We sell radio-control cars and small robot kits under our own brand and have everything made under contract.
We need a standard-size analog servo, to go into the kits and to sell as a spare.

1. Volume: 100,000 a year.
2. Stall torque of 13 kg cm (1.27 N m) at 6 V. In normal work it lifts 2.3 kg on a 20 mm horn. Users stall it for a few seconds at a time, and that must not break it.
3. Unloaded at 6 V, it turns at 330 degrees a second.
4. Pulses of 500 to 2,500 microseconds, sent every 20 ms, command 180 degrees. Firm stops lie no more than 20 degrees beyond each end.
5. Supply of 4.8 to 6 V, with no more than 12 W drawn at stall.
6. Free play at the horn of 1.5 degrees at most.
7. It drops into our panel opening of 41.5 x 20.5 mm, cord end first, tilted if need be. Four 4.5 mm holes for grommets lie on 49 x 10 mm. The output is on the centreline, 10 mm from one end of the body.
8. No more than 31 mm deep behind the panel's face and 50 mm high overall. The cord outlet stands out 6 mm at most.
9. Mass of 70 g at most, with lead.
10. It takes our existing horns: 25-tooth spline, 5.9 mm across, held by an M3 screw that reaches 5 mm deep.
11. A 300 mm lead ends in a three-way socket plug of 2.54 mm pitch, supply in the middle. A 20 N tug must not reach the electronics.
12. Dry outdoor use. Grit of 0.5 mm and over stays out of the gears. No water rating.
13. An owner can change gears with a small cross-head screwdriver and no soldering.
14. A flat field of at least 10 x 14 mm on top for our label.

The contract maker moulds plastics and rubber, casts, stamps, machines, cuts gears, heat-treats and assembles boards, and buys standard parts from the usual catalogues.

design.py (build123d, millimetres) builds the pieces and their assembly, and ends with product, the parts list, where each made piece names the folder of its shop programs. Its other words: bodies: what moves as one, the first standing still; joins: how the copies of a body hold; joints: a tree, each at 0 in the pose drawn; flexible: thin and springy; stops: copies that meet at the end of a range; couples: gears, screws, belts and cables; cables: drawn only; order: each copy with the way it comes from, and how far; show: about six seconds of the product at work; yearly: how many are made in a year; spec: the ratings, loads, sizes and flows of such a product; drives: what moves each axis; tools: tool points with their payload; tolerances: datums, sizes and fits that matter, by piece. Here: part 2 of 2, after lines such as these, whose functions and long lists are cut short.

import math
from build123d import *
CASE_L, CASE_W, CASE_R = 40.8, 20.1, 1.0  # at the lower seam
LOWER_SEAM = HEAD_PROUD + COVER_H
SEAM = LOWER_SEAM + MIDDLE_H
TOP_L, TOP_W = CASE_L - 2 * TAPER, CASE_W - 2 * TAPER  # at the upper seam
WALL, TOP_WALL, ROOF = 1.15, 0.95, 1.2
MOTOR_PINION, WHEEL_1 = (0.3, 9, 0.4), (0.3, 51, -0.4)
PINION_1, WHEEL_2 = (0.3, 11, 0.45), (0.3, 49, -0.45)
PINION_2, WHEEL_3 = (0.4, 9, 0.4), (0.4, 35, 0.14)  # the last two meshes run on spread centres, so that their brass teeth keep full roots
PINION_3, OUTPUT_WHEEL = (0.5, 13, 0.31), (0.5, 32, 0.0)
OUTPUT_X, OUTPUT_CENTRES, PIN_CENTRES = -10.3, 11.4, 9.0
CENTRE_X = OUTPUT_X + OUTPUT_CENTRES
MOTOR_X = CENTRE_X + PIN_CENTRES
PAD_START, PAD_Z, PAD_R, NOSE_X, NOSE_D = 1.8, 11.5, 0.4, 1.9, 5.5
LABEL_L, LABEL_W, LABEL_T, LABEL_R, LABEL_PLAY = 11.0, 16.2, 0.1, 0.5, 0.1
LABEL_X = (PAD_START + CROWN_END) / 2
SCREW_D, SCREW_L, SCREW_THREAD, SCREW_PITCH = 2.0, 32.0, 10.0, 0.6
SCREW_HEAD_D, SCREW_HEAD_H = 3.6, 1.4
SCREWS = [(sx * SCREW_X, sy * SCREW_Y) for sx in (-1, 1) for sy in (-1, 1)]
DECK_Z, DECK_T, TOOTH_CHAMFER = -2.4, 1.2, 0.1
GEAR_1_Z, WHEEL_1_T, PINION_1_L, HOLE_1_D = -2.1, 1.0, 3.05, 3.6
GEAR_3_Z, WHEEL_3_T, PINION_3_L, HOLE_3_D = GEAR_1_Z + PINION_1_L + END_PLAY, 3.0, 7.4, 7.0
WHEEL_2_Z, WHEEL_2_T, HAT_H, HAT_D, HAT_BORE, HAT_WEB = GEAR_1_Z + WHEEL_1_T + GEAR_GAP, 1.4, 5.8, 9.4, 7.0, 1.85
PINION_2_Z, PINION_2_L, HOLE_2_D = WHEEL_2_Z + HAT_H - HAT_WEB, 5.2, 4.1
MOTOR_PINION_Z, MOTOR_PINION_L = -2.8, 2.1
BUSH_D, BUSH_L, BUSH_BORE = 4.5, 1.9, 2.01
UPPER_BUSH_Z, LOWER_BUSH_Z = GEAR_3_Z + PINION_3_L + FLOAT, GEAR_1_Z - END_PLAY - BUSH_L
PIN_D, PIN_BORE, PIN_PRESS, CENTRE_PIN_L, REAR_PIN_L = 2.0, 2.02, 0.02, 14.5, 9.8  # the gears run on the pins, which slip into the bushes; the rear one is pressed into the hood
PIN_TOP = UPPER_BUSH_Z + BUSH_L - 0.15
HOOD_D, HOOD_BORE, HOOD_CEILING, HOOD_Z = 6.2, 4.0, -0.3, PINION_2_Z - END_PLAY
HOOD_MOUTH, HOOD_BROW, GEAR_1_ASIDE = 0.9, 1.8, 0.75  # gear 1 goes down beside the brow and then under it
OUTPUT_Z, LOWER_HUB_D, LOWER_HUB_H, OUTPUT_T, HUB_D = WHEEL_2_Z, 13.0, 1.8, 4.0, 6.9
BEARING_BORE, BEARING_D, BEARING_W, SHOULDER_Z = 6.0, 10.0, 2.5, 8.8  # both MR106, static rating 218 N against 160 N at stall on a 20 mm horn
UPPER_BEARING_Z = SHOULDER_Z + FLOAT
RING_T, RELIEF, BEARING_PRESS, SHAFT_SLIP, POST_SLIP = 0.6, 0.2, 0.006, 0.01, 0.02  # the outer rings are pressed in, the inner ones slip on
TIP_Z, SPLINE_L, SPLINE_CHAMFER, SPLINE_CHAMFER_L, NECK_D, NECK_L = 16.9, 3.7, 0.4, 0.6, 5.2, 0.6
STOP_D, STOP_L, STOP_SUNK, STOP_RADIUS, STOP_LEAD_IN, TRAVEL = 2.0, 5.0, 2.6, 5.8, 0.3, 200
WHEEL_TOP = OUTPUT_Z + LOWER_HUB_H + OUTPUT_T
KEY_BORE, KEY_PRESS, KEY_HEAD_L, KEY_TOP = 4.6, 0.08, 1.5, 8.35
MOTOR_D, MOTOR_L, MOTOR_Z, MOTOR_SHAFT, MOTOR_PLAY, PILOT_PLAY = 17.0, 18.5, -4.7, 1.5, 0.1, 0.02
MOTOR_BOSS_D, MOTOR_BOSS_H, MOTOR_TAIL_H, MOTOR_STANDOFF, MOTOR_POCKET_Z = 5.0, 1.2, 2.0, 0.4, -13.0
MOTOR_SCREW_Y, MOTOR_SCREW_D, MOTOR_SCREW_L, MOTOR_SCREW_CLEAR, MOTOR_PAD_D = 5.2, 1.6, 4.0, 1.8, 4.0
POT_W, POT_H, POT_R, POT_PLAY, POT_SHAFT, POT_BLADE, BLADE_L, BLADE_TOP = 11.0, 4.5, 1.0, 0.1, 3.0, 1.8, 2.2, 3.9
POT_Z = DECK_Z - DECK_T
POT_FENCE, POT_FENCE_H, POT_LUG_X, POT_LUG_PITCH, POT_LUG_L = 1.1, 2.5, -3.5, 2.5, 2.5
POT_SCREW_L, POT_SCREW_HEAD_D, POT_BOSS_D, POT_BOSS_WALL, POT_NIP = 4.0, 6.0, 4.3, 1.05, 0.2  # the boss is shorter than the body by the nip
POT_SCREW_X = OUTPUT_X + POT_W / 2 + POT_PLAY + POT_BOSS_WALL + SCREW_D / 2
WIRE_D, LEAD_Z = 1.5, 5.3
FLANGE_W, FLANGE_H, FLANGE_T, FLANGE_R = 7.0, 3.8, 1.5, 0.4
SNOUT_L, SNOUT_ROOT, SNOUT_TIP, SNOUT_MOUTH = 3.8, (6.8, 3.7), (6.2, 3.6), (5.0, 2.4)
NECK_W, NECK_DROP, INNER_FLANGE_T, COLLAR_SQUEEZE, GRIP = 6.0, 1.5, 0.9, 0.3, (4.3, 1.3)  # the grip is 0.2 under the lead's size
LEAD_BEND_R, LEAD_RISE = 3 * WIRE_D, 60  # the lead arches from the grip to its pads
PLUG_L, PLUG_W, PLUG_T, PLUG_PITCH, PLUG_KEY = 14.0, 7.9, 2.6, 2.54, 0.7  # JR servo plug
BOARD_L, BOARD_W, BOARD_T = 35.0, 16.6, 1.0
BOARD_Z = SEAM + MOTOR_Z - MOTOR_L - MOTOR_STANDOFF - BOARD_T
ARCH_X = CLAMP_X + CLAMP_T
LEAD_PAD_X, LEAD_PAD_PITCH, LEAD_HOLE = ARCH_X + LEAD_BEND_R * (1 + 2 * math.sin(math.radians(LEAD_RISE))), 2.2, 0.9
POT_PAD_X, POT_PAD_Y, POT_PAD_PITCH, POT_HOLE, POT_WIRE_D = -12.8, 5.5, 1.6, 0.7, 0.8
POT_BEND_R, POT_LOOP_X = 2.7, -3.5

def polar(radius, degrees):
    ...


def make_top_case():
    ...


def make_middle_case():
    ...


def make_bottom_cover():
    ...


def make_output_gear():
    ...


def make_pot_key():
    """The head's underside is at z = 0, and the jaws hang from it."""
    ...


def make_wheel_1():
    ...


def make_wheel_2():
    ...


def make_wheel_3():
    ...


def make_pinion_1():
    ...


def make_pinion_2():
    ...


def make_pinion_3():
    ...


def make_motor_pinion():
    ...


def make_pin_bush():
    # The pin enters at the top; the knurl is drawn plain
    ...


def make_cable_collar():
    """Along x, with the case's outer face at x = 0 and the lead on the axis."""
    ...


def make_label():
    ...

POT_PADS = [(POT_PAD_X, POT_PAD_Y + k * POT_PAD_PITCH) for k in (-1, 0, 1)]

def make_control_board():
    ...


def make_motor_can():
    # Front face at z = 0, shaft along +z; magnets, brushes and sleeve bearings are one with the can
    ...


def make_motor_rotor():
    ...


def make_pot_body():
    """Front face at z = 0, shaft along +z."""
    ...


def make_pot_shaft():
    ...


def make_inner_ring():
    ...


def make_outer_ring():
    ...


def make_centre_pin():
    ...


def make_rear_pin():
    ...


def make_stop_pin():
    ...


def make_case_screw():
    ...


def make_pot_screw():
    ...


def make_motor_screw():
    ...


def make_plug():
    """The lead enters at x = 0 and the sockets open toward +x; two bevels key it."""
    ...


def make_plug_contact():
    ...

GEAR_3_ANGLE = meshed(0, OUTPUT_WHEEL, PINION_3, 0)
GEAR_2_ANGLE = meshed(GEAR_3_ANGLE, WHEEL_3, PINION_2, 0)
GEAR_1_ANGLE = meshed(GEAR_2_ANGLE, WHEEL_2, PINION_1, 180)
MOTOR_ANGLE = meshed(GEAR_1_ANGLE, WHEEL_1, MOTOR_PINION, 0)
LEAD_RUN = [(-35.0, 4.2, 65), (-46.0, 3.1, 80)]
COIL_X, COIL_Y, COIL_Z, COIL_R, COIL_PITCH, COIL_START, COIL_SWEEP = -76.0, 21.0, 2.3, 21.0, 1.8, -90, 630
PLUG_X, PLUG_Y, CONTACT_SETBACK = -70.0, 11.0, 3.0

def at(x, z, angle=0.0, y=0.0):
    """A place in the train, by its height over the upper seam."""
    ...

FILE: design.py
def lead_wire(k):
    """Wire k of the lead (-1 signal, 0 supply, 1 ground), from its pad over the arch, through grip, collar and coil to its contact."""
    y, out, pad_y = k * WIRE_D, (-1, 0, 0), k * LEAD_PAD_PITCH
    cos, sin = polar(1, LEAD_RISE)
    run, rise = LEAD_BEND_R * sin, LEAD_BEND_R * (1 - cos)
    way = [((LEAD_PAD_X, pad_y, BOARD_Z + BOARD_T), (0, 0, 1)), ((LEAD_PAD_X, pad_y, LEAD_Z), (0, 0, 1)), ((ARCH_X + 2 * run, y, LEAD_Z + 2 * rise), out),
           ((ARCH_X + run, y, LEAD_Z + rise), (-cos, 0, -sin)), ((ARCH_X, y, LEAD_Z), out)]
    way += [((-CASE_L / 2 + WALL + INNER_FLANGE_T, y, LEAD_Z), out), ((-CASE_L / 2 - FLANGE_T - SNOUT_L / 2, y, LEAD_Z), out)]
    way += [((x, polar(y, roll)[0], z + polar(y, roll)[1]), (-1, 0, -0.08)) for x, z, roll in LEAD_RUN]
    for turned in range(0, COIL_SWEEP + 1, 45):
        dx, dy = polar(COIL_R - COIL_PITCH * turned / 360, COIL_START - turned)
        way.append(((COIL_X + dx, COIL_Y + dy, COIL_Z + y), (*polar(1, COIL_START - turned - 90), 0)))
    way += [((x, PLUG_Y + k * PLUG_PITCH, PLUG_T / 2), out) for x in (PLUG_X, PLUG_X - CONTACT_SETBACK)]
    return [["case", list(point), list(direction)] for point, direction in way]


def pot_wire(k):
    """Wire k from the board to a lug of the potentiometer. Its loop lies beside the lead and lets the board be soldered outside the case."""
    (x, y), r, top = POT_PADS[k + 1], POT_BEND_R, SEAM + POT_Z - POT_H - POT_LUG_L
    lug_x, lug_y, low, slant = OUTPUT_X + POT_LUG_X, k * POT_LUG_PITCH, top - 3 * r, polar(1, 50)
    way = [((x, y, BOARD_Z + BOARD_T), (0, 0, 1)), ((x, y, low - r), (0, 0, 1)), ((x + r, y, low), (1, 0, 0)), ((POT_LOOP_X, y, low), (1, 0, 0)),
           ((POT_LOOP_X + r, y, low + r), (0, 0, 1)), ((POT_LOOP_X, y, top - r), (-1, 0, 0)),
           ((lug_x + r * slant[0], lug_y + r * slant[1], top - r), (-slant[0], -slant[1], 0)), ((lug_x, lug_y, top), (0, 0, 1))]
    return [["case", list(point), list(direction)] for point, direction in way]


if __name__ == "__main__":
    FLIP = Location((0, 0, 0), (180, 0, 0))
    bush, case_screw, motor_screw, contact = make_pin_bush(), make_case_screw(), make_motor_screw(), make_plug_contact()
    inner_ring, outer_ring = make_inner_ring(), make_outer_ring()
    assembly = Compound(children=[
        at(0, 0) * make_middle_case(),  # Middle case-1
        at(0, 0) * make_top_case(),  # Top case-1
        Location((0, 0, LOWER_SEAM)) * make_bottom_cover(),  # Bottom cover-1
        *[Location((x, y, SCREW_HEAD_H)) * FLIP * case_screw for x, y in SCREWS],  # Case screw
        at(LABEL_X, PAD_Z - LABEL_T) * make_label(),  # Label-1
        Location((-CASE_L / 2, 0, LEAD_Z)) * make_cable_collar(),  # Cable collar-1
        at(OUTPUT_X, OUTPUT_Z) * make_output_gear(),  # Output gear-1
        at(OUTPUT_X - STOP_RADIUS, WHEEL_TOP - STOP_SUNK) * make_stop_pin(),  # Stop pin-1
        at(OUTPUT_X, KEY_TOP - KEY_HEAD_L) * make_pot_key(),  # Potentiometer key-1
        at(OUTPUT_X, UPPER_BEARING_Z) * inner_ring,  # Upper bearing inner ring-1
        at(OUTPUT_X, UPPER_BEARING_Z) * outer_ring,  # Upper bearing outer ring-1
        at(OUTPUT_X, OUTPUT_Z) * inner_ring,  # Lower bearing inner ring-1
        at(OUTPUT_X, OUTPUT_Z) * outer_ring,  # Lower bearing outer ring-1
        at(CENTRE_X, GEAR_3_Z + PINION_3_L, GEAR_3_ANGLE) * FLIP * make_wheel_3(),  # Wheel 3-1
        at(CENTRE_X, GEAR_3_Z + PINION_3_L, GEAR_3_ANGLE) * FLIP * make_pinion_3(),  # Pinion 3-1
        at(MOTOR_X, WHEEL_2_Z, GEAR_2_ANGLE) * make_wheel_2(),  # Wheel 2-1
        at(MOTOR_X, PINION_2_Z, GEAR_2_ANGLE) * make_pinion_2(),  # Pinion 2-1
        at(CENTRE_X, GEAR_1_Z, GEAR_1_ANGLE) * make_wheel_1(),  # Wheel 1-1
        at(CENTRE_X, GEAR_1_Z, GEAR_1_ANGLE) * make_pinion_1(),  # Pinion 1-1
        at(MOTOR_X, MOTOR_PINION_Z, MOTOR_ANGLE) * make_motor_pinion(),  # Motor pinion-1
        at(CENTRE_X, PIN_TOP - CENTRE_PIN_L) * make_centre_pin(),  # Centre pin-1
        at(MOTOR_X, PIN_TOP - REAR_PIN_L) * make_rear_pin(),  # Rear pin-1
        at(CENTRE_X, LOWER_BUSH_Z) * bush,  # Pin bush-1
        *[at(x, UPPER_BUSH_Z + BUSH_L) * FLIP * bush for x in (CENTRE_X, MOTOR_X)],  # Pin bush
        at(MOTOR_X, MOTOR_Z) * make_motor_can(),  # Motor can-1
        at(MOTOR_X, MOTOR_Z) * make_motor_rotor(),  # Motor rotor-1
        *[at(MOTOR_X, DECK_Z, y=y) * motor_screw for y in (-MOTOR_SCREW_Y, MOTOR_SCREW_Y)],  # Motor screw
        at(OUTPUT_X, POT_Z) * make_pot_body(),  # Potentiometer body-1
        at(OUTPUT_X, POT_Z) * make_pot_shaft(),  # Potentiometer shaft-1
        at(POT_SCREW_X, POT_Z - POT_H) * FLIP * make_pot_screw(),  # Potentiometer screw-1
        Location((0, 0, BOARD_Z)) * make_control_board(),  # Control board-1
        Location((PLUG_X, PLUG_Y, 0), (0, 0, 180)) * make_plug(),  # Plug-1
        *[Location((PLUG_X - CONTACT_SETBACK, PLUG_Y + k * PLUG_PITCH, PLUG_T / 2), (0, 0, 180)) * contact for k in (-1, 0, 1)],  # Plug contact
    ])

UP, DOWN = [0, 0, 1], [0, 0, -1]
NYLON = {"material": "PA6-GF30", "finish": "#1c1c1e plastic"}
BRASS = {"material": "brass C360", "finish": "brass"}
STEEL = {"material": "case-hardening steel 16MnCr5", "finish": "steel"}
MOTOR = {"bought": "brushed DC motor 17 x 19, carbon brushes, knurled shaft, 6 V 2.1 A 7.7 mNm at stall, 13500 rpm", "material": "steel", "finish": "zinc steel"}
POT = {"bought": "servo potentiometer 5 kOhm, 11 mm, 220 degree carbon track", "material": "plastic", "finish": "black plastic"}
MR106 = {"bought": "ball bearing MR106 6x10x2.5", "material": "bearing steel 100Cr6", "finish": "steel"}
DOWEL = {"material": "bearing steel 100Cr6", "finish": "steel"}
PLUG = "JR servo lead 300 mm, 3 x 22 AWG, with keyed 3-way plug, 6 V 3 A"
SEAM_FACE, SEAT_POSITION, SEAT_BAND = [0, (TOP_W - TOP_WALL) / 2, 0], 0.12, [-0.07, 0.05]  # of the moulded seats that set the centres of the gears

product = {
    "name": "Standard-size analog servo, 13 kg cm",
    "yearly": 100000,
    "pieces": {
        "Top case": {"folder": "top_case", **NYLON},
        "Middle case": {"folder": "middle_case", **NYLON},
        "Bottom cover": {"folder": "bottom_cover", **NYLON},
        "Label": {"folder": "label", "material": "PET", "finish": "white plastic"},
        "Cable collar": {"folder": "cable_collar", "material": "TPE", "finish": "black rubber"},
        "Output gear": {"folder": "output_gear", **BRASS},
        "Potentiometer key": {"folder": "pot_key", "material": "acetal (POM)", "finish": "white plastic", "flexible": True},
        "Wheel 1": {"folder": "wheel_1", "material": "aluminium 7075-T6", "finish": "aluminium"},
        "Wheel 2": {"folder": "wheel_2", **BRASS},
        "Wheel 3": {"folder": "wheel_3", **BRASS},
        "Pinion 1": {"folder": "pinion_1", **STEEL},
        "Pinion 2": {"folder": "pinion_2", **STEEL},
        "Pinion 3": {"folder": "pinion_3", **STEEL},
        "Motor pinion": {"folder": "motor_pinion", **BRASS},
        "Pin bush": {"folder": "pin_bush", **BRASS},
        "Control board": {"folder": "control_board", "material": "FR4", "finish": "green"},
        "Motor can": {**MOTOR, "grams": 11, "threads": [{"male": False, "d": MOTOR_SCREW_D, "pitch": 0.35, "from": [0, y, 0], "to": [0, y, -2.6]} for y in (-MOTOR_SCREW_Y, MOTOR_SCREW_Y)]},
        "Motor rotor": {**MOTOR, "grams": 6},
        "Potentiometer body": {**POT, "grams": 0.9},
        "Potentiometer shaft": {**POT, "grams": 0.3},
        "Upper bearing inner ring": {**MR106, "grams": 0.25},
        "Upper bearing outer ring": {**MR106, "grams": 0.35},
        "Lower bearing inner ring": {**MR106, "grams": 0.25},
        "Lower bearing outer ring": {**MR106, "grams": 0.35},
        "Centre pin": {"bought": "hardened ground needle roller 2x14.5", **DOWEL},
        "Rear pin": {"bought": "hardened ground needle roller 2x9.8 to DIN 5402-3", **DOWEL},
        "Stop pin": {"bought": "hardened knurled pin 2x5", **DOWEL},
        "Case screw": {"bought": "cross pan head tapping screw PA 2x32", "material": "steel", "finish": "blackened steel",
                       "threads": [{"male": True, "d": SCREW_D, "pitch": -SCREW_PITCH, "from": [0, 0, SCREW_THREAD - SCREW_L], "to": [0, 0, -SCREW_L]}]},
        "Potentiometer screw": {"bought": "cross washer head tapping screw PWB 2x4", "material": "steel", "finish": "zinc steel",
                                "threads": [{"male": True, "d": SCREW_D, "pitch": -SCREW_PITCH, "from": [0, 0, 0], "to": [0, 0, -POT_SCREW_L]}]},
        "Motor screw": {"bought": "ISO7045 M1.6x4"},
        "Plug": {"bought": PLUG, "material": "plastic", "finish": "black plastic", "grams": 0.3},
        "Plug contact": {"bought": PLUG, "material": "phosphor bronze", "finish": "gold", "grams": 0.07},
    },
    "bodies": {
        "case": ["Middle case-1"],
        "output": ["Output gear-1", "Stop pin-1", "Upper bearing inner ring-1", "Lower bearing outer ring-1", "Potentiometer key-1", "Potentiometer shaft-1"],
        "gear 3": ["Wheel 3-1", "Pinion 3-1"],
        "gear 2": ["Wheel 2-1", "Pinion 2-1"],
        "gear 1": ["Wheel 1-1", "Pinion 1-1"],
        "rotor": ["Motor rotor-1", "Motor pinion-1"],
    },
    "joins": [
        *[[f"Pinion {n}-1", f"Wheel {n}-1", "press"] for n in (1, 2, 3)],
        ["Motor pinion-1", "Motor rotor-1", "press"],
        ["Stop pin-1", "Output gear-1", "press"],
        ["Potentiometer key-1", "Output gear-1", "press"],
        ["Potentiometer shaft-1", "Potentiometer key-1", "clamp"],
        ["Potentiometer body-1", "Middle case-1", "press"],
        ["Rear pin-1", "Middle case-1", "press"],
        ["Upper bearing outer ring-1", "Top case-1", "press"],
        ["Lower bearing outer ring-1", "Output gear-1", "press"],
        ["Pin bush-1", "Middle case-1", "press"],
        ["Pin bush-2", "Top case-1", "press"],
        ["Pin bush-3", "Top case-1", "press"],
        ["Control board-1", "Motor can-1", "solder"],
        ["Label-1", "Top case-1", "glue"],
    ],
    "joints": [
        {"name": "output", "type": "hinge", "on": "case", "moves": "output", "at": [OUTPUT_X, 0, SEAM + UPPER_BEARING_Z], "axis": UP, "range": [-TRAVEL / 2, TRAVEL / 2]},
        {"name": "gear 3", "type": "hinge", "on": "case", "moves": "gear 3", "at": [CENTRE_X, 0, SEAM + GEAR_3_Z + PINION_3_L / 2], "axis": UP},
        {"name": "gear 2", "type": "hinge", "on": "case", "moves": "gear 2", "at": [MOTOR_X, 0, SEAM + PINION_2_Z + PINION_2_L / 2], "axis": UP},
        {"name": "gear 1", "type": "hinge", "on": "case", "moves": "gear 1", "at": [CENTRE_X, 0, SEAM + GEAR_1_Z + PINION_1_L / 2], "axis": UP},
        {"name": "rotor", "type": "hinge", "on": "case", "moves": "rotor", "at": [MOTOR_X, 0, SEAM + MOTOR_Z], "axis": UP},
    ],
    "stops": [{"joint": "output", "at": end, "between": ["Stop pin-1", "Top case-1"]} for end in (-TRAVEL / 2, TRAVEL / 2)],
    "couples": [
        {"follows": "gear 3", "drive": "output", "ratio": -OUTPUT_WHEEL[1] / PINION_3[1], "between": ["Pinion 3-1", "Output gear-1"]},
        {"follows": "gear 2", "drive": "gear 3", "ratio": -WHEEL_3[1] / PINION_2[1], "between": ["Pinion 2-1", "Wheel 3-1"]},
        {"follows": "gear 1", "drive": "gear 2", "ratio": -WHEEL_2[1] / PINION_1[1], "between": ["Pinion 1-1", "Wheel 2-1"]},
        {"follows": "rotor", "drive": "gear 1", "ratio": -WHEEL_1[1] / MOTOR_PINION[1], "between": ["Motor pinion-1", "Wheel 1-1"]},
    ],
    # Lead and bridge leave the motor 2 A and 7.3 mN m at stall: 7.3 x 242 x 0.72 = 1.27 N m; 13,500 rpm / 242 = 55 rpm. Pulses command 180 of the 200 degrees.
    "drives": [{"joint": "output", "by": ["Motor can-1", "Motor rotor-1"], "rated": 0.45, "peak": 1.27, "speed": 330, "brake": False}],
    "tools": [{"on": "Output gear-1", "at": [OUTPUT_X, 0, SEAM + TIP_Z], "payload_kg": 2.3}],  # what the rated torque lifts on a 20 mm horn, put on the spline's tip
    # Rails: 4.8 to 6 V, 2 A at stall, from the receiver through plug, red and brown wire (22 AWG) to J1, the bridge, its gate driver U4 and the regulator U3;
    #   3.3 V, under 10 mA, from U3 for the potentiometer, the amplifier U1 and the gates U2.
    # Motor: bridge Q2 to Q5 (over 10 A each), through its two tags, soldered into the board at M1; a third tag grounds the can.
    # Potentiometer: three wires from RV1 to its lugs, the wiper to the comparator in U1. Trimmers RV2 and RV3 set neutral and travel before the cover goes on.
    # Command: 500 to 2500 us pulses on the orange wire. No brake, fan or stop button: without pulses the bridge only shorts the motor.
    # The flat lead is drawn as its three wires, unsqueezed in collar and grip, and their bared ends in the board's holes are left out
    "cables": [
        *[{"d": WIRE_D, "finish": f"{colour} plastic", "through": lead_wire(k)} for k, colour in ((-1, "#f59a10"), (0, "#e8241c"), (1, "#3d1c14"))],
        *[{"d": POT_WIRE_D, "finish": f"{colour} plastic", "through": pot_wire(k)} for k, colour in ((-1, "red"), (0, "white"), (1, "blue"))],
    ],
    # The collar is threaded on the lead's bare end, and lead and potentiometer wires are soldered, while the board lies beside the case.
    # Both bearings are pressed in by their outer rings on the bench. The key is pressed in with its peg toward the stop pin, and the blade is set to mid track.
    # The plug comes crimped on the lead
    "order": [
        {"put": ["Middle case-1"]},
        {"put": ["Pin bush-1"], "from": UP, "travel": 10},
        {"put": ["Potentiometer body-1", "Potentiometer shaft-1"], "from": DOWN, "travel": 32},
        {"put": ["Potentiometer screw-1"], "from": DOWN, "travel": 22},
        {"group": "motor", "steps": [{"put": ["Motor can-1", "Motor rotor-1"]}, {"put": ["Motor pinion-1"], "from": UP, "travel": 6}]},
        {"put": ["@motor"], "from": DOWN, "travel": 25},
        {"put": ["Motor screw-1", "Motor screw-2"], "from": UP, "travel": 14},
        {"put": ["Control board-1"], "from": DOWN, "travel": 6},
        *[{"group": f"gear {n}", "steps": [{"put": [f"Wheel {n}-1"]}, {"put": [f"Pinion {n}-1"], "from": way, "travel": 8}]} for n, way in ((1, UP), (2, UP), (3, DOWN))],
        {"put": ["@gear 1"], "path": [[-GEAR_1_ASIDE, 0, 0], [0, 0, 12]]},
        {"put": ["Centre pin-1", "Rear pin-1"], "from": UP, "travel": 16},
        {"put": ["@gear 2"], "from": UP, "travel": 14},
        {"group": "output", "steps": [{"put": ["Output gear-1"]}, {"put": ["Stop pin-1"], "from": UP, "travel": 16}, {"put": ["Potentiometer key-1"], "from": DOWN, "travel": 12},
                                      {"put": ["Lower bearing inner ring-1", "Lower bearing outer ring-1"], "from": DOWN, "travel": 6}]},
        {"put": ["@output"], "from": UP, "travel": 12},
        {"put": ["@gear 3"], "from": UP, "travel": 18},
        {"group": "top", "steps": [{"put": ["Top case-1"]}, {"put": ["Pin bush-2", "Pin bush-3"], "from": DOWN, "travel": 14},
                                   {"put": ["Upper bearing inner ring-1", "Upper bearing outer ring-1"], "from": DOWN, "travel": 14}]},
        {"put": ["@top"], "from": UP, "travel": 20},
        {"put": ["Cable collar-1"], "from": DOWN, "travel": 8},
        {"put": ["Bottom cover-1"], "from": DOWN, "travel": 10},
        {"put": [f"Case screw-{n}" for n in (1, 2, 3, 4)], "from": DOWN, "travel": 36},
        {"put": ["Label-1"], "from": UP, "travel": 8},
        {"group": "plug", "steps": [{"put": ["Plug-1", "Plug contact-1", "Plug contact-2", "Plug contact-3"]}]},
        {"put": ["@plug"], "from": UP, "travel": 10},
    ],
    "tolerances": {
        "Middle case": {"datums": [SEAM_FACE, [CENTRE_X, 0, LOWER_BUSH_Z + BUSH_L / 2], [MOTOR_X, 0, HOOD_Z - 1]], "features": [
            {"at": [CENTRE_X, 0, LOWER_BUSH_Z + BUSH_L / 2], "size": SEAT_BAND, "position": SEAT_POSITION},
            {"at": [MOTOR_X, 0, HOOD_Z - 1], "size": [-0.04, 0.03], "position": SEAT_POSITION},
            {"at": [MOTOR_X, 0, MOTOR_Z + MOTOR_BOSS_H / 2], "position": SEAT_POSITION},
            {"at": [OUTPUT_X, (BEARING_BORE - POST_SLIP) / 2, OUTPUT_Z + 1], "size": [-0.06, 0.02], "position": SEAT_POSITION}]},
        "Top case": {"datums": [SEAM_FACE, *[[x, 0, UPPER_BUSH_Z + BUSH_L / 2] for x in (CENTRE_X, MOTOR_X)]], "features": [
            *[{"at": [x, 0, UPPER_BUSH_Z + BUSH_L / 2], "size": SEAT_BAND, "position": SEAT_POSITION} for x in (CENTRE_X, MOTOR_X)],
            {"at": [OUTPUT_X, 0, UPPER_BEARING_Z + BEARING_W / 2], "size": SEAT_BAND, "position": SEAT_POSITION}]},
        "Potentiometer key": {"features": [{"at": [0, (KEY_BORE + KEY_PRESS) / 2, KEY_HEAD_L / 2], "size": [-0.04, 0.04]}]},
        "Output gear": {"features": [{"at": [-STOP_RADIUS, 0, WHEEL_TOP - OUTPUT_Z - STOP_SUNK / 2], "size": "H9"}]},
        "Motor pinion": {"features": [{"at": [0, 0, MOTOR_PINION_L / 2], "size": "H9"}]},
    },
    "show": [{"move": {"output": 90}, "seconds": 1.2}, {"move": {"output": -90}, "seconds": 2}, {"move": {"output": 45}, "seconds": 1.6}, {"move": {"output": 0}, "seconds": 1.2}],
    "spec": {
        "grams": 56, "volts": 6, "watts": 12,
        "loads": [{"joint": "output", "newton_metres": 1.27}],
    },
}
